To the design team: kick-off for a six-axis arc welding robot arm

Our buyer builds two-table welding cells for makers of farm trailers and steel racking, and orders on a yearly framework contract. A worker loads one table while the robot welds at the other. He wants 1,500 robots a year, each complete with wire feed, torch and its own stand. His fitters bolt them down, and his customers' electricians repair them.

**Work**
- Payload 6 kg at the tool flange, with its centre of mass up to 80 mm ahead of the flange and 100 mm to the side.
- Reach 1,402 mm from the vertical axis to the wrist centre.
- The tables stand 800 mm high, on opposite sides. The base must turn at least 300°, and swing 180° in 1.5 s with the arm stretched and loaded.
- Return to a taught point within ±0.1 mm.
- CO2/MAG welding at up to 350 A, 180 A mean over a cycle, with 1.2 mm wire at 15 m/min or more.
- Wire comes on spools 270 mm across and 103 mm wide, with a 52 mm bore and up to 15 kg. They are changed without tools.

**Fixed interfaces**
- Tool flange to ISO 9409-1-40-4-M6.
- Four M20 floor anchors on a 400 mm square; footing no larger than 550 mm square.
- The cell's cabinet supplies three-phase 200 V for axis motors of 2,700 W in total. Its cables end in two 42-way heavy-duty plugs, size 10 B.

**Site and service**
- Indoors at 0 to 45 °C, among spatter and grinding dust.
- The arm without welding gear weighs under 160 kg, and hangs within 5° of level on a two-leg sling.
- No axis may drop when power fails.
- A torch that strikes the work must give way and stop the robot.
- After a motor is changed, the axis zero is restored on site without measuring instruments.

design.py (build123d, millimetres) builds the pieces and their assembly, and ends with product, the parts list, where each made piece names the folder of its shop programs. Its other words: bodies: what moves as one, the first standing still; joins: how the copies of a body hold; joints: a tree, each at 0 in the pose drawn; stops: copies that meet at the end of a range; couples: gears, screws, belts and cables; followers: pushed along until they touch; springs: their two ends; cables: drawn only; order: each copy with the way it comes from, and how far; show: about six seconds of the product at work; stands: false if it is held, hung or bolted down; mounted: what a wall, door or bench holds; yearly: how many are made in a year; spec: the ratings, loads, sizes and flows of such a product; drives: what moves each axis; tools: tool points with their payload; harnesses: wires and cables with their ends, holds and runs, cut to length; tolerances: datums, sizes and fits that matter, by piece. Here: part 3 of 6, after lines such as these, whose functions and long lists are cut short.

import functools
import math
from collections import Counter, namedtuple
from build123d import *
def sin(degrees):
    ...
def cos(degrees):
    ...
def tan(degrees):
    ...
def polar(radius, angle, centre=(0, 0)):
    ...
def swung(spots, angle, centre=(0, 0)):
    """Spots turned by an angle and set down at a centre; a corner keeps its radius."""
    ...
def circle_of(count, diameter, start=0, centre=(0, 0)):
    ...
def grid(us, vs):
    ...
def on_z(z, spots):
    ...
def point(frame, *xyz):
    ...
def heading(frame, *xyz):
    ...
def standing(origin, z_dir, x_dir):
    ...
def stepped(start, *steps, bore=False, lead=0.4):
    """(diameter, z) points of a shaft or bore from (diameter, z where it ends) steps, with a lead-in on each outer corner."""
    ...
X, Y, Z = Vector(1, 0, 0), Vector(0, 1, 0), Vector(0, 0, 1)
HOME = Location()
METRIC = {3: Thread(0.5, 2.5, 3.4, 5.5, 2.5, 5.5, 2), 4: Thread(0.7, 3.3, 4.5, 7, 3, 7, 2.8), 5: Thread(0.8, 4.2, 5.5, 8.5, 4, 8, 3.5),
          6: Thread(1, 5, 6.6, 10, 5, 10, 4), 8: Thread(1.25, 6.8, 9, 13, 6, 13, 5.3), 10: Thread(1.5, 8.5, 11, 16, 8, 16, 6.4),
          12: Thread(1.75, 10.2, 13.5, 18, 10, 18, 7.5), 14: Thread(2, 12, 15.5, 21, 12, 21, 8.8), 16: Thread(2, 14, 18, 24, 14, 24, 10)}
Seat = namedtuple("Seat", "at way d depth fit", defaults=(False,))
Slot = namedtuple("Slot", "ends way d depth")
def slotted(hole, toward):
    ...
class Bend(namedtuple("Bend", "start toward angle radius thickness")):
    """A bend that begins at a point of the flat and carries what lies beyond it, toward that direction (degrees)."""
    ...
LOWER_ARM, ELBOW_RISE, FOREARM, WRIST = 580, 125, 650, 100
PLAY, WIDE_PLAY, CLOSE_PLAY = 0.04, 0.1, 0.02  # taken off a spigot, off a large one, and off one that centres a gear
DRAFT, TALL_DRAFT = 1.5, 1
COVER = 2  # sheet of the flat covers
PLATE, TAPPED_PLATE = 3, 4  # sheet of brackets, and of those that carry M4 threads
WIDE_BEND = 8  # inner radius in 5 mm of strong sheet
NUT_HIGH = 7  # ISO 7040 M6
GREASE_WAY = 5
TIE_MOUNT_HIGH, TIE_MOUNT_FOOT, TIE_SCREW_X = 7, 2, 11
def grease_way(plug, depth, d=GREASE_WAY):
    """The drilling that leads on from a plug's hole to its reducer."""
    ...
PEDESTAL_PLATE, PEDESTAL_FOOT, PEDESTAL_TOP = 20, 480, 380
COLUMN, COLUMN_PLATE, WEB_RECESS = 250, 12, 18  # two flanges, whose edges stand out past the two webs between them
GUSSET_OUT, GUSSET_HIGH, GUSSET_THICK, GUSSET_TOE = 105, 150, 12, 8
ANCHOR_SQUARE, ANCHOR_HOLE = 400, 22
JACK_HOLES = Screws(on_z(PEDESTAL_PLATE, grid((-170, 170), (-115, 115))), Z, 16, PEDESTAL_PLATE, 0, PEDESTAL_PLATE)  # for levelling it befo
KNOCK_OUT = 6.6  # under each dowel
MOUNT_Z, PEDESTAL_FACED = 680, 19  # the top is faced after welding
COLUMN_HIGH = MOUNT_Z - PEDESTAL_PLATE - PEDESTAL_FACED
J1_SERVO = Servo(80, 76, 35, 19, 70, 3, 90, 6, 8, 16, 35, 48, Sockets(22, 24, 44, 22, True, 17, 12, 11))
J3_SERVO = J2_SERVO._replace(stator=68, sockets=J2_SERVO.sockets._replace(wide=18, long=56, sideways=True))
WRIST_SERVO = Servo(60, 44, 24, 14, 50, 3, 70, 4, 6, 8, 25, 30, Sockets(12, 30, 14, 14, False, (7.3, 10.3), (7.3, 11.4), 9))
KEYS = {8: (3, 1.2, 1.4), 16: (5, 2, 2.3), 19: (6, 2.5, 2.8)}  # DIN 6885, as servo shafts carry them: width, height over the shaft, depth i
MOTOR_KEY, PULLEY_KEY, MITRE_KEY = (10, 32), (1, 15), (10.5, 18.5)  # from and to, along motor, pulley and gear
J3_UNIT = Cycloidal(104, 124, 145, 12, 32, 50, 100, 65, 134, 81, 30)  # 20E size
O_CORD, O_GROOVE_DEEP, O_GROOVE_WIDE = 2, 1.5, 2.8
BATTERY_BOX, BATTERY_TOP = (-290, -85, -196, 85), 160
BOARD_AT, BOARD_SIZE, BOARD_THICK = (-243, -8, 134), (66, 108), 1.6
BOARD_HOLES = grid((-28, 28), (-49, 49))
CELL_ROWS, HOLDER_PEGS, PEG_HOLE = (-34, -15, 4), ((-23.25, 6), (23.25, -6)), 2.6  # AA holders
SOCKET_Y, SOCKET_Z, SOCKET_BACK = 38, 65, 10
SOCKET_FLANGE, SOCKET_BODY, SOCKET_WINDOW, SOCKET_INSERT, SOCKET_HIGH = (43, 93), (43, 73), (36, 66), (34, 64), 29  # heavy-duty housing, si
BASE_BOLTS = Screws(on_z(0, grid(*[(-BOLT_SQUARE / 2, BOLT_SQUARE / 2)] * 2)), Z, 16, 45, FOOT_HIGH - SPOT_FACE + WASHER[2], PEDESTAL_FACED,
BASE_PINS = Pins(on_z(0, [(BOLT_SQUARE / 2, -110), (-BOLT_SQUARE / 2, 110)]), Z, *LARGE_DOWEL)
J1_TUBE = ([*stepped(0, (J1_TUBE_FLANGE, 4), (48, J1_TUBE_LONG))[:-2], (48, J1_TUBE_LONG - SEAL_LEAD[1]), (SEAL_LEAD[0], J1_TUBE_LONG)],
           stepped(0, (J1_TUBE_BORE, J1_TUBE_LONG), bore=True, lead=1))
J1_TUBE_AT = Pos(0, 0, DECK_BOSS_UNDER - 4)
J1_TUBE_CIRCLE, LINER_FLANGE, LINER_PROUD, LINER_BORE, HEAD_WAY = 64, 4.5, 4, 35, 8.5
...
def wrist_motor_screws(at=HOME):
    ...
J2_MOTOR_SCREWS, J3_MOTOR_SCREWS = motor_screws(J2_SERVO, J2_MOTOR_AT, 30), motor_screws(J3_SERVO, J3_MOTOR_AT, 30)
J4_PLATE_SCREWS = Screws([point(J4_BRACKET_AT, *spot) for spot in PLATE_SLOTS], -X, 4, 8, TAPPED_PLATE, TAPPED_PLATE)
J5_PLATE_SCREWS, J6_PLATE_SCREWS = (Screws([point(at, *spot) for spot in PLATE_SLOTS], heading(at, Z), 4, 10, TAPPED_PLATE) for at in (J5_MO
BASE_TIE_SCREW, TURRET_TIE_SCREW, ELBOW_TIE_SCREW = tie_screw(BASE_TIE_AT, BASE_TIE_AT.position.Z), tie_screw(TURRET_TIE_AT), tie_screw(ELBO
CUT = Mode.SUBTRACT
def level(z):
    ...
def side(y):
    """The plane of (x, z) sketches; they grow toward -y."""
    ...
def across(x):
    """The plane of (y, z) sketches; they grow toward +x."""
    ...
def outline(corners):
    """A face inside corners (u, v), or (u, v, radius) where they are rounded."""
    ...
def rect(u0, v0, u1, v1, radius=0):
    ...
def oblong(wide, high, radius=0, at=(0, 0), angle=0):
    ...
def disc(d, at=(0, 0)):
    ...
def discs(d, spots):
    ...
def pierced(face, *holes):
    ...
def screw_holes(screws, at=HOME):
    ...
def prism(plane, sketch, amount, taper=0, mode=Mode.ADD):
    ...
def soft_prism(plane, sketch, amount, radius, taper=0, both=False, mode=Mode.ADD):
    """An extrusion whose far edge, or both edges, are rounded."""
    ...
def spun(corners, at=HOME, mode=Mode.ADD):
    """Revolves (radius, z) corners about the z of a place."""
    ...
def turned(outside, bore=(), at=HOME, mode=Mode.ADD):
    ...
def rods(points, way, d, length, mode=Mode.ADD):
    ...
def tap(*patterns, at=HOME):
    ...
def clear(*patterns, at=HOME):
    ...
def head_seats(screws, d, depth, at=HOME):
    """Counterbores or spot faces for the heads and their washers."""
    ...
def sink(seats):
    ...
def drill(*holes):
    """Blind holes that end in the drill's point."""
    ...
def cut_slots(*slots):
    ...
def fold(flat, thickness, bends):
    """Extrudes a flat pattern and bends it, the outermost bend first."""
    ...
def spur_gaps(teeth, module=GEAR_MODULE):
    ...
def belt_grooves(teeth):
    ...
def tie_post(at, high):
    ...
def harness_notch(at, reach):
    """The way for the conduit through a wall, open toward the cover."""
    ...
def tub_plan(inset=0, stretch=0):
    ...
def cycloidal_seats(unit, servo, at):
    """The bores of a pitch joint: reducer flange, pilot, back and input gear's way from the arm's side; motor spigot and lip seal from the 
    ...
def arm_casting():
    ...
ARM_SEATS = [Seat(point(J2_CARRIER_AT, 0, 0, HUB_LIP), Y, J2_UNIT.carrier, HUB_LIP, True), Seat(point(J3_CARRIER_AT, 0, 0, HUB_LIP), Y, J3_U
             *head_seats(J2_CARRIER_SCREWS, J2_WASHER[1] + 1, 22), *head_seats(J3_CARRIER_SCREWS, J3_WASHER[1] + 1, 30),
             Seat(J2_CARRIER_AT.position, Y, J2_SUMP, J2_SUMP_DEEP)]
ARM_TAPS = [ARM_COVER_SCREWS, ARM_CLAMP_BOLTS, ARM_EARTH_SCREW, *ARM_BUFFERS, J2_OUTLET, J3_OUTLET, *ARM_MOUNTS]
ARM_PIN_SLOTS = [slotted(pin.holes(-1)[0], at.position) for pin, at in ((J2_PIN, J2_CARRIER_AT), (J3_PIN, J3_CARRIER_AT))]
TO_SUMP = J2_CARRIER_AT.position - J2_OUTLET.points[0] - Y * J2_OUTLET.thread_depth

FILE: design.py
ARM_WAYS = [Seat(J2_CARRIER_AT.position, TO_SUMP.normalized(), GREASE_WAY, round(TO_SUMP.length)), grease_way(J3_OUTLET, HUB_FACE - ARM_FLOOR)]


def make_lower_arm():
    with BuildPart() as arm:
        add(arm_casting())
        sink(ARM_SEATS)
        drill(*ARM_WAYS, *ARM_ZEROS)
        cut_slots(*ARM_PIN_SLOTS)
        clear(J2_CARRIER_SCREWS, J3_CARRIER_SCREWS)
        tap(*ARM_TAPS)
    return arm.part


# ---------------------------------------------------------------- elbow
ELBOW_AXIS = standing((0, *J4_LINE), X, Z)
FEEDER_PAD = [(RISER_FROM - 4, -98, 6), (RISER_TO + 4, -98, 6), (RISER_TO + 6, -40, 6), (138, -40, 12), (139, 8, 8), (RISER_TO + 6, 8, 6),
              (RISER_TO + 5, 28, 6), (RISER_FROM - 5, 28, 6), (RISER_FROM - 6, 0, 100)]

@functools.cache
def elbow_casting():
    with BuildPart() as casting:
        motor_face = J3_MOTOR_AT.position.Y
        spun([(0, ELBOW_BACK), (BARREL / 2, ELBOW_BACK, 4), (BARREL / 2, ELBOW_FRONT), (0, ELBOW_FRONT)], ELBOW_AXIS)
        loft([level(z) * outline([(back, CHEEK_RIGHT + 2, 8), (front, CHEEK_RIGHT + 2, 14), (front, left, 30), (back, left, 12)]) for z, back, front, left in ELBOW_WEB_ROWS])
        fillet(casting.edges(Select.NEW), 20)
        prism(side(0), outline(ELBOW_BOX), -ELBOW_SIDE, TALL_DRAFT)
        fillet(casting.edges(Select.NEW), 10)
        with BuildPart():
            soft_prism(side(0), outline(HOOD), -HOOD_OUT, 2, DRAFT)
            prism(across(0), outline([(motor_face, 0), (motor_face, HOOD[2][1]), (HOOD_OUT + 1, 76), (HOOD_OUT + 1, 0)]), 100, mode=CUT)
        prism(side(motor_face), oblong(J3_SERVO.frame + 8, J3_SERVO.frame + 8, 22), -80, mode=CUT)  # scallop for the J3 motor
        spun([(0, CHEEK_RIGHT), (ELBOW_RING / 2 + CHEEK_RIGHT * tan(TALL_DRAFT), CHEEK_RIGHT, 3), (ELBOW_RING / 2, 0),
              (ELBOW_RING / 2 - motor_face * tan(TALL_DRAFT), motor_face), (0, motor_face)], ALONG_Y)
        prism(level(ELBOW_PAD), outline(FEEDER_PAD), -24)
        fillet(casting.edges(Select.NEW), 2)
        soft_prism(level(70), rect(96, -116, 140, -20, 8), -12, 2.5)  # pad that meets the front buffer
        prism(side(ARM_PARTING + 20), outline(STOP_NOTCH), 40, mode=CUT)  # recess whose roof meets the rear buffer
        prism(Plane(J3_GROMMET, X, Y), disc(32), -10, -3)
        fillet(casting.edges(Select.NEW), 3)
        prism(Plane(ELBOW_ZEROS[0].at, X, -Y), rect(-9, -7, 9, 14, 5), -J3_LUG_THICK)
        prism(Plane(J4_GAUGE_AT, X, -Z), oblong(13, 24, 3), -J4_ZERO_PAD - 3, -10)
        soft_prism(side(BARREL / 2 - 12), rect(*BARREL_PAD, 8), BARREL / 2 - 12 - BARREL_PAD_Y, 2, 3)
        soft_prism(side(CHEEK_RIGHT), rect(*BOX_PAD, 3), CHEEK_RIGHT - BOX_PAD_Y, 1, 3)
        bosses = [oblong(*MOTOR_BOSS, 6, polar(J3_SERVO.circle / 2 + 2, angle), angle) for angle in (-45, -135)]
        prism(side(0), bosses, -motor_face, DRAFT)
        prism(side(0), bosses, MOTOR_BOSS_TAIL, 30)

        with BuildPart(mode=Mode.PRIVATE) as room:
            bore = BARREL / 2 - ELBOW_WALL
            spun([(0, ELBOW_BACK - 1), (ELBOW_WINDOW / 2, ELBOW_BACK - 1), (ELBOW_WINDOW / 2, ELBOW_BACK + 15), (bore, ELBOW_BACK + 15, 5),
                  (bore, J4_FACE - 16, 5), (0, J4_FACE - 16)], ELBOW_AXIS)
            prism(side(70), disc(ELBOW_RING + 2), 132, mode=CUT)
            prism(level(77), oblong(170, 200), -30, mode=CUT)
            soft_prism(side(ELBOW_SIDE - 1), outline(ELBOW_ROOM), ELBOW_SIDE + 19, 4)
            rods([p - Y * 2 for p in ELBOW_COVER_SCREWS.points], Y, 17, 22, CUT)
            prism(side(J4_LEDGE), [rect(p.X - 7, p.Z - 6.5, 160, p.Z + 6.5, 6) for p in J4_BRACKET_SCREWS.points], -17, mode=CUT)
        add(room.part, mode=CUT)
        tie_post(ELBOW_TIE_AT, 51)
        harness_notch(ELBOW_CLAMP_AT, -45)
        prism(Plane(ELBOW_CLAMP_AT).offset(-CLAMP_THICK / 2 - 2), oblong(WIDE_CLAMP + 2 * CLAMP_EDGE + 4, CLAMP_HIGH + 4), CLAMP_THICK + 4, mode=CUT)
        seats = [oblong(CLAMP_SEAT + 10, CLAMP_SEAT, 6.5, polar(5, angle, spot), angle) for spot, angle in zip(ELBOW_CLAMP_BOLTS.spots(ELBOW_COVER_AT), (200, 270))]
        prism(side(ELBOW_SIDE + CLAMP_HIGH), seats, -16)
    return casting.part


J3_REDUCER_SEATS, J3_MOTOR_SEATS = cycloidal_seats(J3_UNIT, J3_SERVO, J3_AT)
ELBOW_SEATS = [Seat(Vector(ELBOW_FRONT, *J4_LINE), X, J4_HOUSING, ELBOW_FRONT - J4_FACE, True),
               Seat(J4_AT.position, X, 58, 16), Seat(Vector(J3_GROMMET), Y, GROMMET_HOLE, 14), Seat(Vector(FEEDER_GROMMET), Z, GROMMET_HOLE, 18)]
ELBOW_TAPS = [J3_CASE_SCREWS, J3_MOTOR_SCREWS, ELBOW_COVER_SCREWS, ELBOW_LID_SCREWS, J4_HOUSING_SCREWS, J4_BRACKET_SCREWS, RISER_FOOT_SCREWS, ELBOW_TIE_SCREW,
              ELBOW_CLAMP_BOLTS, J3_INLET, BARREL_MOUNTS, POINTER_SCREWS]
ELBOW_WAY = grease_way(J3_INLET, (ELBOW_RING - J3_UNIT.back) / 2)


def pointer_seat():
    return rect(-POINTER_WIDE / 2 - 1, -POINTER_LONG, POINTER_WIDE, POINTER_LONG)


def make_elbow_housing():
    with BuildPart() as elbow:
        add(elbow_casting())
        prism(Plane(POINTER_AT), pointer_seat(), 5, mode=CUT)
        sink([*J3_REDUCER_SEATS, *J3_MOTOR_SEATS, *ELBOW_SEATS, ELBOW_LID_FACE])
        drill(ELBOW_WAY, *ELBOW_ZEROS)
        tap(*ELBOW_TAPS)
    return elbow.part


# ---------------------------------------------------------------- forearm and wrist
def forearm_profile(start, inset=0, corner=0):
    radius = FORE_RADIUS - inset
    return outline([(start, -radius, corner), (FOREARM + radius, -radius, radius), (FOREARM + radius, radius, radius), (start, radius, corner)])


@functools.cache
def forearm_casting():
    with BuildPart() as casting:
        for way in (-1, 1):
            prism(side(0) if way < 0 else Plane(ALONG_Y), forearm_profile(NECK_TO + 4, -FORE_HALF * tan(1)), FORE_HALF, 1)
        spun([(NECK_D / 2 - 10, NECK_TO), (NECK_D / 2 - 10, NECK_TO + ROOT_FLANGE + 1, 4), (NECK_D / 2 + 4, FORE_COVER_FROM + 4), (NECK_D / 2 + 4, NECK_TO)], ALONG_X, CUT)
        spun([(0, NECK_TO), (NECK_D / 2, NECK_TO), (NECK_D / 2, NECK_TO + ROOT_FLANGE - 2, 9), (40, NECK_TO + ROOT_FLANGE + 3), (0, NECK_TO + ROOT_FLANGE + 3)], ALONG_X)
        turned(stepped(NECK_TO - ROOT_SPIGOT, (NECK_BORE - WIDE_PLAY, NECK_TO + 1)), at=ALONG_X)
        prism(side(FORK_HALF), rect(NOSE_X, -60, FOREARM + 60, 60), 2 * FORK_HALF, mode=CUT)  # fork
        with BuildPart(mode=Mode.PRIVATE) as scoops:  # room for the wrist's snout at both ends of its swing
            for way in (-1, 1):
                slope = Vector(cos(SCOOP_ANGLE), 0, -way * sin(SCOOP_ANGLE))
                trough = outline([(-FORK_RELIEF, 0, 38), (FORK_RELIEF, 0, 38), (FORK_RELIEF, 150), (-FORK_RELIEF, 150)])
                prism(Plane((SCOOP_FROM, 0, way * FORE_RADIUS), way * Y, slope).offset(-10), trough, 200)
            prism(side(60), rect(FOREARM, -200, FOREARM + 200, 200) + disc(2 * FORE_RADIUS + 3, J5_LINE), 120, mode=CUT)
        add(scoops.part, mode=CUT)
        bays = rect(*CABLE_BAY, 6) + rect(*PLUG_BAY, 6) + outline(NOSE_BAY) + [oblong(MOTOR_BAY, MOTOR_BAY, 9, (x, 0)) for x in (J5_MOTOR_X, J6_MOTOR_X)]
        prism(side(FORE_HALF + 1), bays, 2 * FORE_HALF + 2, mode=CUT)
        rods([Vector(ROOT_GROMMET)], X, ROOT_HOLE, 30, CUT)
    return casting.part


FOREARM_SEATS = [Seat(Vector(NECK_TO - ROOT_SPIGOT, 0, 0), -X, GROMMET_HOLE, ROOT_WALL),
                 *(Seat(Vector(FOREARM, way * y, 0), way * Y, d, depth, fit) for way in (-1, 1)
                   for y, d, depth, fit in ((FORE_HALF, J5_FLANGE + 1, FORE_HALF - CHEEK_SEAT, False), (CHEEK_SEAT, WAVE_BODY, CHEEK_SEAT - FORK_HALF, True)))]
FOREARM_TAPS = [*FORE_COVER_SCREWS, J5_HOUSING_SCREWS, CAP_SCREWS, J5_PLATE_SCREWS, J6_PLATE_SCREWS]


def plate_pocket():
    return oblong(MOTOR_PLATE[0] + 2 * SLOT_TRAVEL, MOTOR_PLATE[1] + 3, 6)


def root_notches():
    """Two to each side of the arm, on their floors."""
    x = NECK_TO + ROOT_SCREWS.grip - ROOT_SCREWS.washer + ROOT_NOTCH[0] / 2
    return [Rot(90 * k, 0, 0) * Pos(x, way * ROOT_CIRCLE / 2 * sin(22.5), ROOT_NOTCH_FLOOR) * oblong(*ROOT_NOTCH) for k in range(4) for way in (-1, 1)]


def make_forearm():
    with BuildPart() as forearm:
        add(forearm_casting())
        for at in (J5_MOTOR_AT, J6_MOTOR_AT):
            prism(Plane(at), plate_pocket(), FORE_HALF - PLATE_SEAT, mode=CUT)
        extrude(root_notches(), NECK_D / 2 - ROOT_NOTCH_FLOOR, mode=CUT)
        sink(FOREARM_SEATS)
        drill(FOREARM_ZERO, BLANK_SEAT, *ROOT_PIN.holes(-1))
        clear(ROOT_SCREWS)
        tap(*FOREARM_TAPS)
    return forearm.part


def cover_crown(wall=0):
    """The raised middle of a forearm cover, which falls away on all sides; with a wall, the room under it."""
    top = FORE_COVER_HIGH - wall
    with BuildPart() as crown:
        prism(level(0), forearm_profile(FORE_COVER_FROM + 4 + 2 * wall, 8 + wall, 14 - wall), top, 20)
        fillet(crown.faces().sort_by(Axis.Z)[-1].edges(), 7 - wall)
    return crown.part


@functools.cache
def forearm_cover_casting():
    with BuildPart() as casting:
        soft_prism(level(0), forearm_profile(FORE_COVER_FROM, 0, 8), FORE_COVER_RIM, 1.5, 3)
        add(cover_crown())
        add(cover_crown(FORE_COVER_WALL), mode=CUT)
    return casting.part


FORE_COVER_SEATS = head_seats(FORE_COVER_SCREWS[0], 8, 3, FORE_COVERS_AT[0])


@functools.cache
def make_forearm_cover():
    with BuildPart() as cover:
        add(forearm_cover_casting())
        sink(FORE_COVER_SEATS)
        clear(FORE_COVER_SCREWS[0], at=FORE_COVERS_AT[0])
    return cover.part


@functools.cache
def wrist_casting():
    with BuildPart() as casting:
        spun([(0, -HAND_HALF), (HAND_D / 2, -HAND_HALF), (HAND_D / 2, HAND_HALF), (0, HAND_HALF)], ALONG_Y)
        spun([(0, 20), (HAND_HALF - 1, 20), (HAND_HALF - 1, 46, 6), (SNOUT_D / 2, 56, 6), (SNOUT_D / 2, SNOUT_FACE), (0, SNOUT_FACE)], ALONG_X)
    return casting.part


WRIST_SEATS = [Seat(Vector(0, -HAND_HALF, 0), -Y, WAVE_BODY + 2, HAND_HALF + J5_OUT_FACE - 2), Seat(Vector(0, J5_OUT_FACE - 2, 0), -Y, J5_OUTPUT, 2, True),
               Seat(Vector(0, HAND_HALF, 0), Y, TRUNNION_FLANGE + 1, HAND_HALF - TRUNNION_SEAT),
               Seat(Vector(0, TRUNNION_SEAT, 0), Y, GEAR_ROOM, TRUNNION_SEAT - GEAR_ROOM_FLOOR, True), *head_seats(J5_OUTPUT_SCREWS, 8, 4.5),
               Seat(J6_AT.position, X, WAVE_BODY, J6_BODY_LONG + 0.5, True), Seat(point(J6_AT, 0, 0, -J6_BODY_LONG - 0.5), X, J6_NOSE + 2, 45)]
WRIST_TAPS = [TRUNNION_SCREWS, J6_HOUSING_SCREWS, *WRIST_PLUGS]
WRIST_WAYS = [grease_way(plug, (HAND_D - GEAR_ROOM) / 2 + 1, 4) for plug in WRIST_PLUGS]


def make_wrist_body():
    with BuildPart() as wrist:
        add(wrist_casting())
        sink(WRIST_SEATS)
        drill(*WRIST_WAYS, *WRIST_ZEROS)
        clear(J5_OUTPUT_SCREWS)
        tap(*WRIST_TAPS)
    return wrist.part


# ---------------------------------------------------------------- pedestal
def plate(flat, thickness, *bends):
    with BuildPart() as sheet:
        if bends:
            fold(flat, thickness, bends)
        else:
            extrude(flat, thickness, Z)
    return sheet.part


def pedestal_foot_flat():
    return pierced(oblong(PEDESTAL_FOOT, PEDESTAL_FOOT, 10), *discs(ANCHOR_HOLE, [*grid(*[(-ANCHOR_SQUARE / 2, ANCHOR_SQUARE / 2)] * 2), (0, 0)]))


def make_pedestal_foot():
    with BuildPart() as foot:
        extrude(pedestal_foot_flat(), PEDESTAL_PLATE, Z)
        tap(JACK_HOLES)
    return foot.part


def pedestal_top_flat():
    return oblong(PEDESTAL_TOP, PEDESTAL_TOP, 10)


PEDESTAL_TOP_AT = Pos(0, 0, -PEDESTAL_FACED)


def make_pedestal_top():
    with BuildPart() as top:
        extrude(pedestal_top_flat(), PEDESTAL_FACED)
        drill(*BASE_PINS.holes(at=PEDESTAL_TOP_AT))
        rods(BASE_PINS.points, Z, KNOCK_OUT, PEDESTAL_FACED, CUT)
        tap(BASE_BOLTS, at=PEDESTAL_TOP_AT)
    return top.part


def box_tube(size, wall, corner):
    return pierced(oblong(size, size, corner), oblong(size - 2 * wall, size - 2 * wall, corner - wall))


def pedestal_flange_flat():
    return rect(-COLUMN / 2, 0, COLUMN / 2, COLUMN_HIGH)


def make_pedestal_flange():
    return plate(pedestal_flange_flat(), COLUMN_PLATE)


def pedestal_web_flat():
    return rect(COLUMN_PLATE - COLUMN / 2, 0, COLUMN / 2 - COLUMN_PLATE, COLUMN_HIGH)


def make_pedestal_web():
    return plate(pedestal_web_flat(), COLUMN_PLATE)


def pedestal_gusset_flat():
    return outline([(0, 0), (GUSSET_OUT, 0), (GUSSET_OUT, GUSSET_TOE), (GUSSET_TOE, GUSSET_HIGH), (0, GUSSET_HIGH)])


@functools.cache
def make_pedestal_gusset():
    return plate(pedestal_gusset_flat(), GUSSET_THICK)


# ---------------------------------------------------------------- covers
def connector_panel_flat():
    windows = [oblong(*SOCKET_WINDOW, 3, (y, SOCKET_Z)) for y in (-SOCKET_Y, SOCKET_Y)]
    return pierced(oblong(186, 114, 6, (0, SOCKET_Z)), *windows, *screw_holes(PANEL_SCREWS, PANEL_AT))


def make_connector_panel():
    with BuildPart() as panel:
        extrude(connector_panel_flat(), TAPPED_PLATE)
        tap(SOCKET_SCREWS, at=PANEL_AT)
    return panel.part


def battery_lid_flat():
    x0, y0, x1, y1 = BATTERY_BOX
    return pierced(rect(x0 + 1, y0 + 1, x1 - 1, y1 - 1, 9), *screw_holes(BATTERY_LID_SCREWS))


def make_battery_lid():
    return plate(battery_lid_flat(), COVER)


def make_battery_board():
    with BuildPart() as board:
        with BuildSketch():
            Rectangle(*BOARD_SIZE)
            with Locations(*BOARD_HOLES):
                Circle(1.6, mode=CUT)
            with Locations(*grid([0], CELL_ROWS)), Locations(*HOLDER_PEGS):
                Circle(PEG_HOLE / 2, mode=CUT)
        extrude(amount=BOARD_THICK)
    return board.part


LID_DOWN = Bend((RAMP_TOP + COVER * tan(RAMP_ANGLE / 2), 0), 180, -RAMP_ANGLE, COVER, COVER)
LID_SLOPE = (LID_HIGH - LID_LOW) / sin(RAMP_ANGLE) - 3 * COVER * tan(RAMP_ANGLE / 2)
LID_LEVEL = Bend((LID_DOWN.start[0] - LID_DOWN.allowance - LID_SLOPE, 0), 180, RAMP_ANGLE, COVER, COVER)
LID_STRETCH = RAMP_FOOT - 2 * COVER * tan(RAMP_ANGLE / 2) - LID_LEVEL.start[0] + LID_LEVEL.allowance


def turret_lid_flat():
    unrolled = Pos(LID_STRETCH, 0, 0)
    neck = rect(46, TUB_RIGHT - 10, TUB_FRONT + 10, 47, 4)
    (x, y), wide = LID_EYE.spots(unrolled)[0], EYE_BOSS + 3
    round_boss = oblong(wide + 2, wide, wide / 2, (x + 1, y))  # runs right through the lower bend, and is longer up the slope
    return pierced(tub_plan(0, LID_STRETCH), neck, round_boss, *screw_holes(LID_HIGH_SCREWS), *screw_holes(LID_LOW_SCREWS, unrolled))


def make_turret_lid():
    return plate(turret_lid_flat(), COVER, LID_LEVEL, LID_DOWN)


TURRET_CLAMP_SCREWS, ELBOW_CLAMP_SCREWS = clamp_screws(WIDE_CLAMP, TURRET_CLAMP_AT), clamp_screws(WIDE_CLAMP, ELBOW_CLAMP_AT)
ARM_CLAMP_SCREWS = clamp_screws(NARROW_CLAMP, *ARM_CLAMPS_AT)


def turret_side_cover_flat():
    holes = [hole for screws in (SIDE_COVER_SCREWS, TURRET_CLAMP_SCREWS) for hole in screw_holes(screws, SIDE_COVER_AT)]
    round_stud = oblong(STUD_D + 2, 2 * STUD_D + 2, STUD_D / 2 + 1, (STUD_SPOT[0], STUD_SPOT[1] + STUD_D / 2))
    return pierced(outline([(x, z, *(r or [4])) for x, z, *r in SIDE_BOX]), round_stud, *holes)


def make_turret_side_cover():
    return plate(turret_side_cover_flat(), COVER)


def turret_back_cover_flat():
    return pierced(rect(*BACK_COVER, 6), *screw_holes(BACK_COVER_SCREWS, BACK_COVER_AT))


def make_turret_back_cover():
    return plate(turret_back_cover_flat(), COVER)


def harness_cover_flat():
    return pierced(outline(ARM_COVER), *screw_holes(ARM_COVER_SCREWS, ARM_COVER_AT), *screw_holes(ARM_CLAMP_SCREWS, ARM_COVER_AT))


def make_harness_cover():
    return plate(harness_cover_flat(), COVER)


def elbow_side_cover_flat():
    rim = Face(outline(ELBOW_BOX).outer_wire().offset_2d(ELBOW_SIDE * tan(TALL_DRAFT)))
    return pierced(rim, *screw_holes(ELBOW_COVER_SCREWS, ELBOW_COVER_AT), *screw_holes(ELBOW_CLAMP_SCREWS, ELBOW_COVER_AT))


def make_elbow_side_cover():
    return plate(elbow_side_cover_flat(), COVER)


def elbow_back_cover_flat():
    return pierced(disc(ELBOW_LID), *screw_holes(ELBOW_LID_SCREWS, ELBOW_LID_AT))


def make_elbow_back_cover():
    return plate(elbow_back_cover_flat(), COVER)


def elbow_pointer_flat():
    u, v = POINTER_WIDE / 2, POINTER_LONG / 2
    return pierced(outline([(-u, -v, 2), (u, -v, 2), (u + POINTER_TIP, 0, 1), (u, v, 2), (-u, v, 2)]), *screw_holes(POINTER_SCREWS, POINTER_AT))


def make_elbow_pointer():
    return plate(elbow_pointer_flat(), POINTER_SHEET)


# ---------------------------------------------------------------- clamps, stops and tubes
def clamp_outline(span):
    long = span / 2 + CLAMP_EDGE
    return outline([(-long, 0, 1), (long, 0, 1), (long, CLAMP_HIGH / 2, 2), (-long, CLAMP_HIGH / 2, 2)])


def clamp_window(skew, cap=False):
    """The harness runs along this frame's z."""
    return Rot(0, skew if cap else -skew, 0)


CLAMP_CAP_AT = Rot(0, 0, 180)


def clamp_holes(span):
    """In either half: the bolts' holes, from its joint face outward."""
    bolts = clamp_bolts(span, HOME)
    return bolts._replace(points=[Vector(p.X, 0, 0) for p in bolts.points], way=Y, grip=CLAMP_HIGH / 2)


def clamp_head_seats(span):
    return head_seats(clamp_bolts(span, HOME), 8, CLAMP_HEAD, CLAMP_CAP_AT)


def clamp_half(span, cap, skew=0):
    with BuildPart() as half:
        extrude(clamp_outline(span), CLAMP_THICK / 2, both=True)
        prism(Plane(clamp_window(skew, cap)).offset(-CLAMP_THICK), discs(CLAMP_WINDOW, grid((-CONDUIT / 2, CONDUIT / 2), [0])), 2 * CLAMP_THICK, mode=CUT)
        clear(clamp_holes(span))
        if cap:
            sink(clamp_head_seats(span))
            tap(clamp_screws(span, HOME), at=CLAMP_CAP_AT)
    return half.part


def make_wide_clamp_body():
    return clamp_half(WIDE_CLAMP, False, WIDE_SKEW)


def make_wide_clamp_cap():
    return clamp_half(WIDE_CLAMP, True, WIDE_SKEW)


def make_root_clamp_body():
    return clamp_half(NARROW_CLAMP, False, ROOT_SKEW)


def make_root_clamp_cap():
    return clamp_half(NARROW_CLAMP, True, ROOT_SKEW)


def make_narrow_clamp_body():
    return clamp_half(NARROW_CLAMP, False)


def make_narrow_clamp_cap():
    return clamp_half(NARROW_CLAMP, True)


def dog_outline():
    return (disc(2 * DOG_TO).rotate(Axis.Z, 180) & rect(DOG_FROM, WIDE_PLAY - DOG_HALF, SKIRT, DOG_HALF - WIDE_PLAY, 8)).faces()[0]


def make_stop_dog():
    with BuildPart() as dog:
        prism(level(0), dog_outline(), DOG_THICK)
        prism(level(0), dog_outline() & rect(DOG_NOSE_FROM, -DOG_NOSE_HALF, SKIRT, DOG_NOSE_HALF), -DOG_NOSE)
        clear(DOG_SCREWS, at=DOG_AT)
    return dog.part

def make_stop_pin():
    with BuildPart() as pin:
        turned(*STOP_PIN)
    return pin.part


def make_lifting_stud():
    with BuildPart() as stud:
        turned(*STUD)
        prism(level(STUD_FLAT_FROM), rect(-STUD_D, STUD_FLAT, STUD_D, STUD_D), STUD_OUT, mode=CUT)
        rods([Vector(0, STUD_SPIGOT, -STUD_PIN_IN)], -Y, STUD_PIN[0], 2 * STUD_SPIGOT, CUT)
        tap(STUD_EYE, at=STUD_AT)
    return stud.part


def make_j1_cable_tube():
    with BuildPart() as tube:
        turned(*J1_TUBE)
        clear(J1_TUBE_SCREWS, at=J1_TUBE_AT)
        tap(J1_LINER_SCREWS, at=J1_TUBE_AT)
    return tube.part


LINER_HEAD_WAYS = [Seat(p, -Z, HEAD_WAY, LINER_FLANGE) for p in on_z(-LINER_FLANGE, J1_TUBE_SCREWS.spots())]


def make_j1_tube_liner():
    with BuildPart() as liner:
        turned(*J1_LINER)
        sink(LINER_HEAD_WAYS)
        clear(J1_LINER_SCREWS, at=J1_TUBE_AT)
    return liner.part


def make_j4_cable_tube():
    with BuildPart() as tube:
        turned(*J4_TUBE)
        clear(J4_TUBE_SCREWS, at=J4_TUBE_AT)
    return tube.part


# ---------------------------------------------------------------- gears, pulleys and shafts
WHEEL_SEATS = head_seats(WHEEL_SCREWS, 10, WHEEL_WIDE - WHEEL_SCREWS.grip, WHEEL_AT)


def make_j1_gear_wheel():
    with BuildPart() as wheel:
        turned(*WHEEL)
        extrude(spur_gaps(WHEEL_TEETH), WHEEL_WIDE, Z, mode=CUT)
        sink(WHEEL_SEATS)
        clear(WHEEL_SCREWS, at=WHEEL_AT)
    return wheel.part


def keyway(shaft):
    wide, _, deep = KEYS[shaft]
    return rect(0, -wide / 2, shaft / 2 + deep, wide / 2)


def make_j1_pinion():
    with BuildPart() as pinion:
        turned(*PINION)
        extrude(spur_gaps(PINION_TEETH), PINION_WIDE, Z, mode=CUT)
        extrude(keyway(J1_SERVO.shaft), PINION_LONG, mode=CUT)
        tap(PINION_SCREW, at=PINION_AT)
    return pinion.part


def toothed_pulley(outside, bore, teeth_to=TEETH_TO):
    with BuildPart() as pulley:
        turned(outside, bore)
        prism(level(TEETH_FROM), belt_grooves(SMALL_TEETH), teeth_to - TEETH_FROM, mode=CUT)
        extrude(keyway(WRIST_SERVO.shaft), outside[-1][1], mode=CUT)
        tap(pulley_screw())
    return pulley.part


@functools.cache
def make_pulley():
    return toothed_pulley(*PULLEY)


@functools.cache
def make_driven_pulley():
    return toothed_pulley(*DRIVEN_PULLEY, PULLEY_LONG)


def pulley_flange_flat():
    return pierced(disc(PULLEY_RIM), disc(PULLEY_NOSE + 0.2))


def make_pulley_flange():
    return plate(pulley_flange_flat(), PULLEY_FLANGE)


def make_j4_pulley():
    with BuildPart() as pulley:
        turned(*J4_PULLEY)
        extrude(belt_grooves(LARGE_TEETH), J4_PULLEY_WIDE, mode=CUT)
        tap(J4_PULLEY_SCREW, at=J4_PULLEY_AT)
    return pulley.part


def motor_plate_flat():
    wide = METRIC[4].clear
    return pierced(oblong(*MOTOR_PLATE, 5), disc(WRIST_SERVO.spigot + 0.3), *(oblong(wide + SLOT_TRAVEL, wide, wide / 2, spot) for spot in PLATE_SLOTS))


@functools.cache
def make_motor_plate():
    with BuildPart() as motor_plate:
        extrude(motor_plate_flat(), TAPPED_PLATE)
        tap(wrist_motor_screws())
    return motor_plate.part


def j4_motor_bracket_flat():
    foot = J4_BRACKET_BEND.start[0] - J4_BRACKET_BEND.allowance
    holes = [(foot - p.Z + 2 * TAPPED_PLATE, p.Y) for p in J4_BRACKET_SCREWS.seen_from(J4_BRACKET_AT).points]
    return pierced(rect(foot - J4_BRACKET_FOOT, -J4_BRACKET_HALF, MOTOR_PLATE[0] / 2, J4_BRACKET_HALF, 4), oblong(60, 56, 4), *discs(METRIC[5].clear, holes))


def make_j4_motor_bracket():
    with BuildPart() as bracket:
        fold(j4_motor_bracket_flat(), TAPPED_PLATE, [J4_BRACKET_BEND])
        tap(J4_PLATE_SCREWS, at=J4_BRACKET_AT)
    return bracket.part


def make_forearm_neck():
    with BuildPart() as neck:
        turned(*NECK)
        drill(NECK_ZERO, *ROOT_PIN.holes(at=ALONG_X))
        clear(J4_OUTPUT_SCREWS, at=ALONG_X)
        tap(J4_TUBE_SCREWS, ROOT_SCREWS, NECK_SIDE_HOLE, at=ALONG_X)
    return neck.part


def make_bearing_cap():
    with BuildPart() as cap:
        turned(*CAP)
        clear(CAP_SCREWS, at=CAP_AT)
    return cap.part


def make_wrist_trunnion():
    with BuildPart() as trunnion:
        turned(*TRUNNION)
        clear(TRUNNION_SCREWS, at=ALONG_Y)
    return trunnion.part


def shaft_flat(z0, z1, depth):
    prism(level(z0), rect(depth, -20, depth + 20, 20), z1 - z0, mode=CUT)


def pulley_key(start):
    """From and to of the key for a pulley that starts so far along its shaft."""
    return tuple(start + z for z in PULLEY_KEY)


CROSS_KEYS = (MITRE_KEY, pulley_key(PLATE_SEAT + PULLEY_OUT))


def make_cross_shaft():
    with BuildPart() as shaft:
        turned(*CROSS_SHAFT)
        for ends in CROSS_KEYS:
            add(make_key(WRIST_SERVO.shaft, ends), mode=CUT)
    return shaft.part


FLANGE_SEATS = head_seats(FLANGE_SCREWS, 6, FLANGE_THICK - FLANGE_SCREWS.grip, ALONG_X)
FLANGE_PIN_HOLE = Seat(Vector(*PIN_SPOT, 0), Z, FLANGE_PIN, FLANGE_THICK)
FLANGE_PIN_HOLES = [FLANGE_PIN_HOLE, FLANGE_PIN_HOLE._replace(at=-FLANGE_PIN_HOLE.at)]


def make_tool_flange():
    with BuildPart() as flange:
        turned(*FLANGE)
        sink([*FLANGE_SEATS, *FLANGE_PIN_HOLES])
        drill(FLANGE_ZERO)
        clear(FLANGE_SCREWS, at=ALONG_X)
        tap(TORCH_HUB_SCREWS, at=ALONG_X)
    return flange.part


# ---------------------------------------------------------------- torch
TORCH_PIN_HOLE = Seat(Vector(*PIN_SPOT, 0), -Z, FLANGE_PIN + 0.05, TORCH_HUB_THICK)
TORCH_SPIGOT = 4
TORCH_HUB_SEATS = head_seats(TORCH_HUB_SCREWS, 11, TORCH_HUB_THICK - TORCH_HUB_SCREWS.grip, ALONG_X)


def torch_hub_outline():
    radius, half = TORCH_HUB / 2, HOLDER_WIDE / 2
    return outline([(-radius, -radius, radius), (radius, -radius, radius), (radius, 6, radius), (half, HOLDER_UNDER, 1), (-half, HOLDER_UNDER, 1), (-radius, 6, radius)])


def make_torch_hub():
    with BuildPart() as hub:
        extrude(torch_hub_outline(), TORCH_HUB_THICK, Z)
        turned(stepped(-TORCH_SPIGOT, (REGISTER - PLAY, 1)))
        sink([TORCH_PIN_HOLE, *TORCH_HUB_SEATS])
        drill(*HOLDER_PINS.holes(at=ALONG_X))
        clear(TORCH_HUB_SCREWS, at=ALONG_X)
        tap(HOLDER_SCREWS, at=ALONG_X)
    return hub.part


HOLDER_AT = Pos(0, 0, HOLDER_UNDER)
HOLDER_SEATS = [seat for screws in (HOLDER_SCREWS, SENSOR_SCREWS) for seat in head_seats(screws, 11, HOLDER_THICK - screws.grip, HOLDER_AT)]
HOLDER_PIN_PAIRS = [pins.holes(-1, HOLDER_AT) for pins in (HOLDER_PINS, SENSOR_PINS)]
HOLDER_PIN_HOLES = [first for first, _ in HOLDER_PIN_PAIRS]
HOLDER_PIN_SLOTS = [slotted(second, first.at) for first, second in HOLDER_PIN_PAIRS]


def torch_holder_outline():
    return rect(0, -HOLDER_WIDE / 2, HOLDER_LONG, HOLDER_WIDE / 2, 4)


def make_torch_holder():
    with BuildPart() as holder:
        extrude(torch_holder_outline(), HOLDER_THICK)
        sink(HOLDER_SEATS)
        drill(*HOLDER_PIN_HOLES)
        cut_slots(*HOLDER_PIN_SLOTS)
        clear(HOLDER_SCREWS, SENSOR_SCREWS, at=HOLDER_AT)
    return holder.part


NECK_AT = Pos(0, 0, TORCH_RISE)
IN_NECK = NECK_AT.inverse() * TIP_AT


def neck_tube(layer):
    with BuildPart() as tube:
        with BuildLine(Plane.XZ):
            straight = Line((layer.start, 0), (TORCH_KNEE, 0))
            bow = JernArc(straight @ 1, (1, 0), TORCH_RADIUS, -TORCH_BEND)
            PolarLine(bow @ 1, TORCH_END + layer.end, -TORCH_BEND)
        with BuildSketch(across(layer.start)):
            Circle(layer.d / 2)
            Circle(layer.bore / 2, mode=CUT)
        sweep()
    return tube.part


@functools.cache
def make_torch_neck():
    with BuildPart() as neck:
        add(neck_tube(CONDUCTOR))
        prism(across(GRIP_FROM), [oblong(4, CONDUCTOR.d, 0, (way * (GRIP_FLATS / 2 + 2), 0)) for way in (-1, 1)], GRIP_TO - GRIP_FROM, mode=CUT)
        rods([IN_NECK.position], heading(IN_NECK, -Z), *HOLDER_THREAD, CUT)
    return neck.part


def make_neck_sleeve():
    return neck_tube(NECK_SLEEVE)


def make_tail_sleeve():
    with BuildPart() as sleeve:
        prism(level(TAIL_SLEEVE_FROM), disc(NECK_SLEEVE.d) - disc(NECK_SLEEVE.bore), BUSH_FROM - TAIL_SLEEVE_FROM)
    return sleeve.part


@functools.cache
def make_neck_ring():
    with BuildPart() as ring:
        turned(*NECK_RING)
    return ring.part


NECK_IN_BUSH = TORCH_AT.inverse() * NECK_AT


def bush_skin():
    with BuildPart() as skin:
        inner, outer = CONDUCTOR.bore / 2 + 0.5, (BUSH_D - PLAY) / 2
        spun([(inner, BUSH_FROM), (outer, BUSH_FROM + BUSH_DRAFT), (outer, BUSH_TO - BUSH_DRAFT), (inner, BUSH_TO)])
        step = BUSH_FROM + NECK_FLAT_LONG
        prism(side(BUSH_D), outline([(-NECK_FLAT, CHUCK_FROM), (-NECK_FLAT, step), (-BUSH_D, step + 1), (-BUSH_D, CHUCK_FROM)]), 2 * BUSH_D, mode=CUT)
    return skin.part


def make_neck_bush():
    with BuildPart() as bush:
        add(bush_skin())
        add(NECK_IN_BUSH * make_torch_neck(), mode=CUT)
    return bush.part


def gas_holes(count, z):
    for spot in circle_of(count, 2):
        rods([Z * z], Vector(spot), GAS_HOLE, 10, CUT)


def make_tip_holder():
    with BuildPart() as holder:
        turned(*TIP_HOLDER)
        gas_holes(GAS_HOLES, GAS_HOLE_Z)
        prism(level(TIP_FLATS_FROM), [oblong(TIP_NOSE, 4, 0, (0, way * (TIP_FLATS / 2 + 2))) for way in (-1, 1)], TIP_HOLDER_LONG - TIP_FLATS_FROM, mode=CUT)
    return holder.part


def make_gas_nozzle():
    with BuildPart() as nozzle:
        turned(*NOZZLE)
    return nozzle.part


# ---------------------------------------------------------------- feeder mount
def feeder_tray_flat():
    x0, y0, x1, y1 = TRAY
    holes = [hole for screws in (RISER_HEAD_SCREWS, FEEDER_SCREWS, SUPPORT_SCREWS, VALVE_SCREWS) for hole in screw_holes(screws)]
    holes += [oblong(*TIE_SLOT, 2, (x, TRAY_LANE + 10)) for x in TRAY_TIES_X]
    return pierced(rect(x0, y0, x1, y1 + TRAY_BEND.allowance + TRAY_LIP, 6), *holes)


def make_feeder_tray():
    return plate(feeder_tray_flat(), TRAY_SHEET, TRAY_BEND)


RISERS_AT = [standing((0, y + PLATE, ELBOW_PAD), -Y, X) for y in RISERS_Y]
RISER_HEAD_FROM = 10
RISER_HEAD_CORNER = point(ON_ELBOW, RISER_HEAD_FROM, 0, -TRAY_SHEET - 2 * PLATE) - Z * ELBOW_PAD
RISER_FOOT_BEND = Bend((0, 2 * PLATE), -90, 90, PLATE, PLATE)
RISER_HEAD_BEND = Bend((RISER_HEAD_CORNER.X, RISER_HEAD_CORNER.Z), 90 + FEEDER_TILT, -90, PLATE, PLATE)


def feeder_riser_flat():
    long, allowance = RISER_TO - RISER_FROM, RISER_FOOT_BEND.allowance
    foot = 2 * PLATE - allowance
    head = swung([(long, -1), (long, allowance + RISER_HEAD, 5), (0, allowance + RISER_HEAD, 5), (0, -1)], FEEDER_TILT, RISER_HEAD_BEND.start)
    corners = [(RISER_FROM, 2 * PLATE + 1), (RISER_FROM, foot - RISER_FOOT, 5), (RISER_TO, foot - RISER_FOOT, 5), (RISER_TO, 2 * PLATE + 1), *head]
    foot_holes = [(p.X, foot + PLATE + p.Y - RISERS_Y[0]) for p in RISER_FOOT_SCREWS.points[::2]]
    return pierced(outline(corners), *discs(METRIC[8].clear, foot_holes))


RISER_HEAD_HOLES = RISER_HEAD_SCREWS._replace(points=RISER_HEAD_SCREWS.points[::2], grip=PLATE).seen_from(ON_ELBOW.inverse() * RISERS_AT[0])


@functools.cache
def make_feeder_riser():
    with BuildPart() as riser:
        fold(feeder_riser_flat(), PLATE, [RISER_HEAD_BEND, RISER_FOOT_BEND])
        clear(RISER_HEAD_HOLES)
    return riser.part


def cable_support_flat():
    strip = rect(CURL_X - SUPPORT_BEND.allowance - CURL_TAIL, -SUPPORT_WIDE / 2, SUPPORT_FROM, SUPPORT_WIDE / 2, 5)
    return pierced(strip, *screw_holes(SUPPORT_SCREWS, SUPPORT_AT))


def make_cable_support():
    with BuildPart() as support:
        fold(cable_support_flat(), TAPPED_PLATE, [SUPPORT_BEND])
        tap(SADDLE_SCREWS, at=SUPPORT_AT)
    return support.part


# ---------------------------------------------------------------- feeder's pressure gear and hood
def pressure_arm_outline(way):
    """way: -1 toward the inlet, 1 toward the outlet."""
    (x, z), boss, tip = PRESSURE_PIVOT, 7, KNOB_X + NOSE_HALF
    corners = [(x - boss, z - boss, 6), (22, z - boss, 10), (KNOB_X - NOSE_HALF - 2, NOSE_UNDER, 10), (tip, NOSE_UNDER, NOSE_CORNER), (tip, NOSE_TOP, NOSE_CORNER),
               (24, NOSE_TOP, 10), (x - boss, z + 5, 6)]
    return outline([(way * u, v, radius) for u, v, radius in corners])


def pressure_nose(way):
    return rect(way * KNOB_X - NOSE_HALF, NOSE_UNDER, way * KNOB_X + NOSE_HALF, NOSE_TOP, NOSE_CORNER)


def pressure_fork(way):
    root = Vector(way * KNOB_X, NOSE_TOP, FEED_FACE - ROD_PIVOT[0] + ROD_PLAY)
    return Slot((root, root + Z * 20), Y, ROD_D + 2 * ROD_PLAY, NOSE_TOP - NOSE_UNDER)


def pressure_eye(way):
    return Seat(Vector(way * PRESSURE_PIVOT[0], PRESSURE_PIVOT[1], 0), Z, PIVOT_D, PRESSURE_THICK)


def make_inlet_pressure_arm():
    with BuildPart() as arm:
        prism(level(0), pressure_arm_outline(-1), -PRESSURE_THICK)
        prism(level(0), pressure_nose(-1), NOSE_LONG)
        cut_slots(pressure_fork(-1))
        ramp = [(NOSE_TOP - NOSE_LEAD, NOSE_LONG), (NOSE_TOP, NOSE_LONG - NOSE_LEAD), (NOSE_TOP, NOSE_LONG)]
        prism(across(-KNOB_X - NOSE_HALF), outline(ramp), 2 * NOSE_HALF, mode=CUT)  # lead-in for the spring seat
        sink([pressure_eye(-1)])
        tap(UPPER_ROLL_SCREWS[0], at=PRESSURE_AT)
    return arm.part


def make_outlet_pressure_arm():
    twin = mirror(make_inlet_pressure_arm(), Plane.YZ)
    with BuildPart() as arm:
        add(twin)
    return arm.part


ROD_EYE = Seat(X * ROD_D / 2, X, ROD_PIN[0] + 0.1, ROD_D)


def make_tension_rod():
    with BuildPart() as rod:
        turned(*TENSION_ROD)
        sink([ROD_EYE])
    return rod.part


def make_spring_seat():
    with BuildPart() as seat:
        turned(*SPRING_SEAT)
    return seat.part


def make_pressure_spring():
    return make_ring(PRESSURE_COIL - 2 * PRESSURE_WIRE, PRESSURE_COIL, PRESSURE_FITTED)


def make_pressure_knob():
    """Its upper part is knurled."""
    with BuildPart() as knob:
        turned(*PRESSURE_KNOB)
        drill(GRIP_CORE)
        sink(GRIP_BORES)
    return knob.part


def feeder_hood_flat():
    """A pane with a cheek at each end and a roof, which is slotted for the knobs; the front cheek is notched for the outlet."""
    bend, (notch, low, high) = HOOD_BENDS[0].allowance, OUTLET_NOTCH
    back, front, eaves = FEEDER_BACK - bend, FEEDER_FRONT + bend, FEEDER_HIGH - HOOD_RELIEF
    ridge = FEEDER_HIGH + bend + FEED_FACE - FEEDER_SIDE - HOOD_SHEET
    half, root = GRIP_D / 2 + 1.5, ridge - FEED_FACE + ROD_PIVOT[0] - GRIP_D / 2 - 2
    slots = [corner for at in RODS_AT[::-1] for x in [at.position.X]
             for corner in ((x + half, ridge, 1), (x + half, root, half - 1), (x - half, root, half - 1), (x - half, ridge, 1))]
    blank = outline([(back - HOOD_LAP, HOOD_UNDER, 6), (front + HOOD_LAP, HOOD_UNDER, 6), (front + HOOD_LAP, low, 4), (front + notch, low, 4), (front + notch, high, 4),
                     (front + HOOD_LAP, high, 4), (front + HOOD_LAP, eaves, 4), (FEEDER_FRONT - 1, eaves, 0.8), (FEEDER_FRONT - 1, ridge, 2), *slots,
                     (FEEDER_BACK + 1, ridge, 2), (FEEDER_BACK + 1, eaves, 0.8), (back - HOOD_LAP, eaves, 4)])
    inset = HOOD_KNUCKLE - HOOD_SHEET
    return pierced(blank, *discs(PIVOT_D + 0.2, grid((back - inset, front + inset), [HOOD_HINGE[1]])))


def make_feeder_hood():
    return plate(feeder_hood_flat(), HOOD_SHEET, *HOOD_BENDS)


# ---------------------------------------------------------------- reel stand
POST_AT = Pos(POST_X, POST_PAD + POST / 2, POST_FROM)


def make_reel_post():
    with BuildPart() as post:
        extrude(box_tube(POST, POST_WALL, POST_CORNER), POST_TO - POST_FROM)
        clear(POST_BOLTS, at=POST_AT)
    return post.part

def reel_bracket_flat():
    x0, x1, top = REEL_BRACKET
    foot = REEL_BRACKET_BEND.start[1] - REEL_BRACKET_BEND.allowance - (REEL_FACE - POST_PAD - REEL_SHEET)
    return pierced(rect(x0, foot, x1, top, 5), *screw_holes(HUB_BOLTS, REEL_BRACKET_AT), *screw_holes(SPINDLE_BOLT, REEL_BRACKET_AT))


def make_reel_bracket():
    return plate(reel_bracket_flat(), REEL_SHEET, REEL_BRACKET_BEND)


def outlet_arm_flat():
    tab, low, high = OUTLET_REACH + OUTLET_BEND.allowance, OUTLET_ASIDE - OUTLET_WIDE / 2, OUTLET_ASIDE + OUTLET_WIDE / 2
    far_end = swung([(OUTLET_REACH - 4, low), (tab + OUTLET_TAB, low, 25), (tab + OUTLET_TAB, high, 25), (OUTLET_REACH - 4, high)], OUTLET_ANGLE)
    hole = swung([(tab + OUTLET_OUT - WIDE_BEND, OUTLET_ASIDE)], OUTLET_ANGLE)
    return pierced(outline([*far_end, (-58, -18, 5), (-58, -44, 5), (58, -44, 5), (58, 52, 5), (-28, 52, 20)]), *discs(OUTLET_HOLE, hole),
                   *screw_holes(HUB_BOLTS, OUTLET_ARM_AT), *screw_holes(SPINDLE_BOLT, OUTLET_ARM_AT))


def make_outlet_arm():
    with BuildPart() as arm:
        fold(outlet_arm_flat(), REEL_SHEET, [OUTLET_BEND])
        tap(GUARD_SCREWS, at=OUTLET_ARM_AT)
    return arm.part


def reel_hub_plate_flat():
    return pierced(disc(HUB_PLATE), *screw_holes(SPINDLE_BOLT, REEL_AT))


def make_reel_hub_plate():
    with BuildPart() as hub:
        extrude(reel_hub_plate_flat(), HUB_PLATE_THICK)
        tap(HUB_BOLTS, at=REEL_AT)
    return hub.part


def make_reel_spindle():
    with BuildPart() as spindle:
        turned(*SPINDLE)
        prism(level(SPINDLE_TO + 2), [oblong(STEM_D, 4, 0, (0, way * (STEM_FLATS / 2 + 2))) for way in (-1, 1)], KNOB_Z - SPINDLE_TO, mode=CUT)
        tap(SPINDLE_BOLT, at=REEL_AT)
    return spindle.part


def brake_plate_flat():
    return pierced(disc(FELT_D), disc(STEM_D + 0.4).rotate(Axis.Z, 90) & oblong(2 * STEM_D, STEM_FLATS + 0.4))


def make_brake_plate():
    return plate(brake_plate_flat(), PLATE)


def make_brake_spring():
    return make_ring(SPRING_D - 2 * SPRING_WIRE, SPRING_D, SPRING_FITTED)


def guard_form(wall=0, deep=GUARD_DEEP):
    """The outside of the spool cover; with a wall, its inside."""
    radius = GUARD_D / 2 - wall
    return [(0, wall), (radius, wall, GUARD_CORNER - wall), (radius + (deep - wall) * tan(GUARD_DRAFT), deep), (0, deep)]


WIRE_SLOT_AT = Rot(0, 0, -WIRE_SLOT_ANGLE) * Pos(GUARD_D / 2, 0, WIRE_SLOT_FROM)


def make_spool_cover():
    with BuildPart() as guard:
        spun(guard_form())
        spun(guard_form(GUARD_WALL, GUARD_DEEP + 1), mode=CUT)
        extrude(disc(GUARD_HOLE), GUARD_WALL, mode=CUT)
        prism(Plane(WIRE_SLOT_AT), oblong(30, WIRE_SLOT), GUARD_DEEP, mode=CUT)
        clear(GUARD_SCREWS, at=REEL_AT)
    return guard.part


# ---------------------------------------------------------------- standard parts
def hexagon(flats):
    return outline(circle_of(6, flats / cos(30)))


@functools.cache
def make_screw(kind, size, length):
    thread = METRIC[size]
    tip = min(0.12 * size, 0.6)
    with BuildPart() as screw:
        turned([(size - 2 * tip, -length), (size, tip - length), (size, 0)])
        if kind == "Bolt":
            extrude(hexagon(thread.flats), thread.hex_high)
        elif kind in ("Set screw", "Grease plug"):
            extrude(hexagon(size / 2), -length * 0.4, mode=CUT)
        else:
            turned([(thread.head, 0), (thread.head, 0.9 * size), (thread.head - 0.2 * size, size)])
            prism(level(size), hexagon(thread.key), -0.55 * size, mode=CUT)
    return screw.part


def make_shoulder_screw(shoulder):
    """DIN 923, with the end of its shoulder on z = 0."""
    (size, length), (head, high) = PIVOT_THREAD, PIVOT_HEAD
    with BuildPart() as screw:
        turned(stepped(-length, (size, 0), (PIVOT_D - PLAY, shoulder), (head, shoulder + high), lead=0.3))
        prism(level(shoulder + high), oblong(head + 1, 1.2), -1.3, mode=CUT)
    return screw.part


@functools.cache
def make_ring(bore, outside, wide, lead=0):
    with BuildPart() as ring:
        with BuildSketch():
            Circle(outside / 2)
            Circle(bore / 2, mode=CUT)
        extrude(amount=wide)
        if lead:
            chamfer(ring.edges().filter_by(GeomType.CIRCLE), lead)
    return ring.part


def make_inner_ring(bore, outside, wide):
    return make_ring(bore, bore + 0.32 * (outside - bore), wide, 0.3)


def make_outer_ring(bore, outside, wide):
    return make_ring(bore + 0.32 * (outside - bore) + 0.06, outside, wide, 0.3)


@functools.cache
def make_lip_seal(bore, outside, wide):
    """DIN 3760 A."""
    lip, rim = bore / 2, outside / 2
    with BuildPart() as seal:
        spun([(lip + 1.5, 0), (rim, 0), (rim, wide), (rim - 1.5, wide), (rim - 1.5, 2), (lip + 3, 2), (lip + 2, wide - 1), (lip - 0.15, wide - 1.5), (lip - 0.15, wide - 2.2)])
    return seal.part


@functools.cache
def make_o_ring(bore):
    with BuildPart() as ring:
        Torus((bore + O_CORD) / 2, O_CORD / 2)
    return ring.part


@functools.cache
def make_key(shaft, ends=MOTOR_KEY):
    wide, proud, _ = KEYS[shaft]
    with BuildPart() as key:
        prism(across(shaft / 2 + proud), rect(-wide / 2, ends[0], wide / 2, ends[1], wide / 2), -wide)
    return key.part


@functools.cache
def make_lock_nut():
    """ISO 7040 M6."""
    with BuildPart() as nut:
        extrude(hexagon(METRIC[6].flats), 5.2)
        turned([(9.4, 5.2), (8, NUT_HIGH)])
        Hole(3)
    return nut.part


@functools.cache
def make_dowel(d, length):
    with BuildPart() as pin:
        turned(stepped(0, (d, length), lead=d / 10))
    return pin.part


def make_blanking_plug():
    with BuildPart() as plug:
        radius = BLANK_HOLE / 2 + 0.1
        spun([(0, -BLANK_LONG), (radius - 0.6, -BLANK_LONG), (radius, 1 - BLANK_LONG), (radius, 0), (BLANK_HEAD / 2, 0), (BLANK_HEAD / 2, 1.5, 1), (0, 1.5)])
    return plug.part


def screw_heads(plane, spots, size):
    """The heads of screws that come with a bought unit."""
    prism(plane, discs(METRIC[size].head, spots), 0.6 * size)
    prism(plane.offset(0.6 * size), [Pos(*spot) * hexagon(METRIC[size].key) for spot in spots], -0.4 * size, mode=CUT)


def make_eye_bolt():
    """DIN 580."""
    with BuildPart() as eye:
        with Locations(Pos(0, 0, EYE_HIGH - EYE_RING / 2) * Rot(90, 0, 0) * Rot(0, 0, 90)):
            Torus((EYE_RING + EYE_BORE) / 4, (EYE_RING - EYE_BORE) / 4)
        prism(level(1), disc(EYE_RING), -EYE_SHANK, mode=CUT)
        turned([(METRIC[EYE_THREAD].core, -EYE_SHANK), (EYE_THREAD, 1 - EYE_SHANK), (EYE_THREAD, 0), (EYE_COLLAR, 0), (EYE_COLLAR, 3), (18, 10)])
    return eye.part


@functools.cache
def make_buffer():
    with BuildPart() as buffer:
        spun([(0, -BUFFER_STUD), (4, -BUFFER_STUD), (4, 0), (BUFFER_D / 2, 0), (BUFFER_D / 2, BUFFER_HIGH, 1), (0, BUFFER_HIGH)])
    return buffer.part


def make_grommet():
    with BuildPart() as grommet:
        radius = GROMMET_HOLE / 2 + 0.1
        barbs = [corner for z in (-GROMMET_LONG, -GROMMET_LONG / 2) for corner in ((radius, z), (radius + 0.8, z + 1.5), (radius, z + 1.5))]
        spun([(0, -GROMMET_LONG), *barbs, (radius, 0), (radius + 2, 0), (radius + 2, 3, 1.5), (0, 3)])
        prism(level(3), oblong(*GROMMET_SLOT, GROMMET_SLOT[1] / 2), -GROMMET_LONG - 3, mode=CUT)
    return grommet.part


def make_tie_mount():
    with BuildPart() as mount:
        extrude(pierced(rect(-6, -6, TIE_SCREW_X + 6, 6, 2), disc(METRIC[4].clear, (TIE_SCREW_X, 0))), TIE_MOUNT_FOOT)
        extrude(oblong(12, 12, 2), TIE_MOUNT_HIGH)
        prism(side(7), rect(-3.5, 1.5, 3.5, 5), 14, mode=CUT)
    return mount.part


def saddle_arch(strip=0):
    half = SADDLE / 2 + strip
    return outline([(-half, 0), (half, 0), (half, SADDLE + strip, half), (-half, SADDLE + strip, half)])


def make_saddle():
    with BuildPart() as saddle:
        prism(across(-SADDLE_WIDE / 2), saddle_arch(SADDLE_STRIP), SADDLE_WIDE)
        extrude(pierced(oblong(SADDLE_WIDE, SADDLE_SPAN + 12, 5), *discs(METRIC[4].clear, grid([0], (-SADDLE_SPAN / 2, SADDLE_SPAN / 2)))), SADDLE_STRIP)
        prism(across(-SADDLE_WIDE / 2), saddle_arch(), SADDLE_WIDE, mode=CUT)
    return saddle.part


def make_saddle_lining():
    """Its lips cover both edges of the steel; the slit by which it goes round the cable is not drawn"""
    lip = SADDLE_WIDE / 2 + 2
    with BuildPart() as lining:
        prism(across(-lip), saddle_arch(), 2 * lip)
        for way in (-1, 1):
            prism(across(way * lip), saddle_arch(SADDLE_STRIP), -2 * way)
        rods([Vector(-lip, 0, SADDLE / 2)], X, WELD_CABLE - SADDLE_SQUEEZE, 2 * lip, CUT)
    return lining.part


def make_base_socket():
    with BuildPart() as socket:
        extrude(pierced(oblong(*SOCKET_FLANGE, 4), *discs(METRIC[4].clear, SOCKET_HOLES)), SOCKET_SCREWS.grip)
        extrude(oblong(*SOCKET_BODY, 4), SOCKET_HIGH)
        extrude(oblong(*SOCKET_INSERT, 3), -SOCKET_BACK)
        prism(level(SOCKET_HIGH), oblong(*SOCKET_INSERT, 3), -12, mode=CUT)
        for way in (-1, 1):  # latch levers
            cheek = Plane((way * (SOCKET_BODY[0] / 2 + 0.3), 0, 0), Y * way, X * way)
            prism(cheek, [outline([(end * 9, 12, 4), (end * 21, 12, 4), (end * 33, 44, 3), (end * 9, 44, 4)]) for end in (-1, 1)], 1.5)
            prism(cheek.offset(-1), discs(6, grid((-15, 15), [18])), 4)
    return socket.part


def make_base_plug():
    with BuildPart() as plug:
        loft([level(SOCKET_HIGH) * oblong(*SOCKET_BODY, 4), level(58) * oblong(*SOCKET_BODY, 4), level(101) * oblong(42, 46, 12, (0, -13))], ruled=True)
        prism(level(101), Pos(0, -13) * hexagon(36), 14)
        prism(level(SOCKET_HIGH), oblong(*SOCKET_INSERT, 3), -11)
    return plug.part


# ---------------------------------------------------------------- servo motors: flange on z = 0, shaft along +z
def servo_outline(servo, relieved=True):
    square = oblong(servo.frame, servo.frame) & disc(servo.circle + 2.5 * servo.screw)
    return pierced(square, *discs(3.3 * servo.screw, circle_of(4, servo.circle + 1.1 * servo.screw, 45))) if relieved else square


def servo_sockets(servo):
    """Mouths of the power and the encoder socket."""
    block = servo.sockets
    x, z, half = (servo.frame + block.out) / 2, block.long / 2 - servo.stator - servo.brake, block.pitch / 2
    return [Plane((x, -block.wide / 2, z + way * half), X, -Y) if block.sideways else Plane((x, way * half, z + block.long / 2)) for way in (1, -1)]
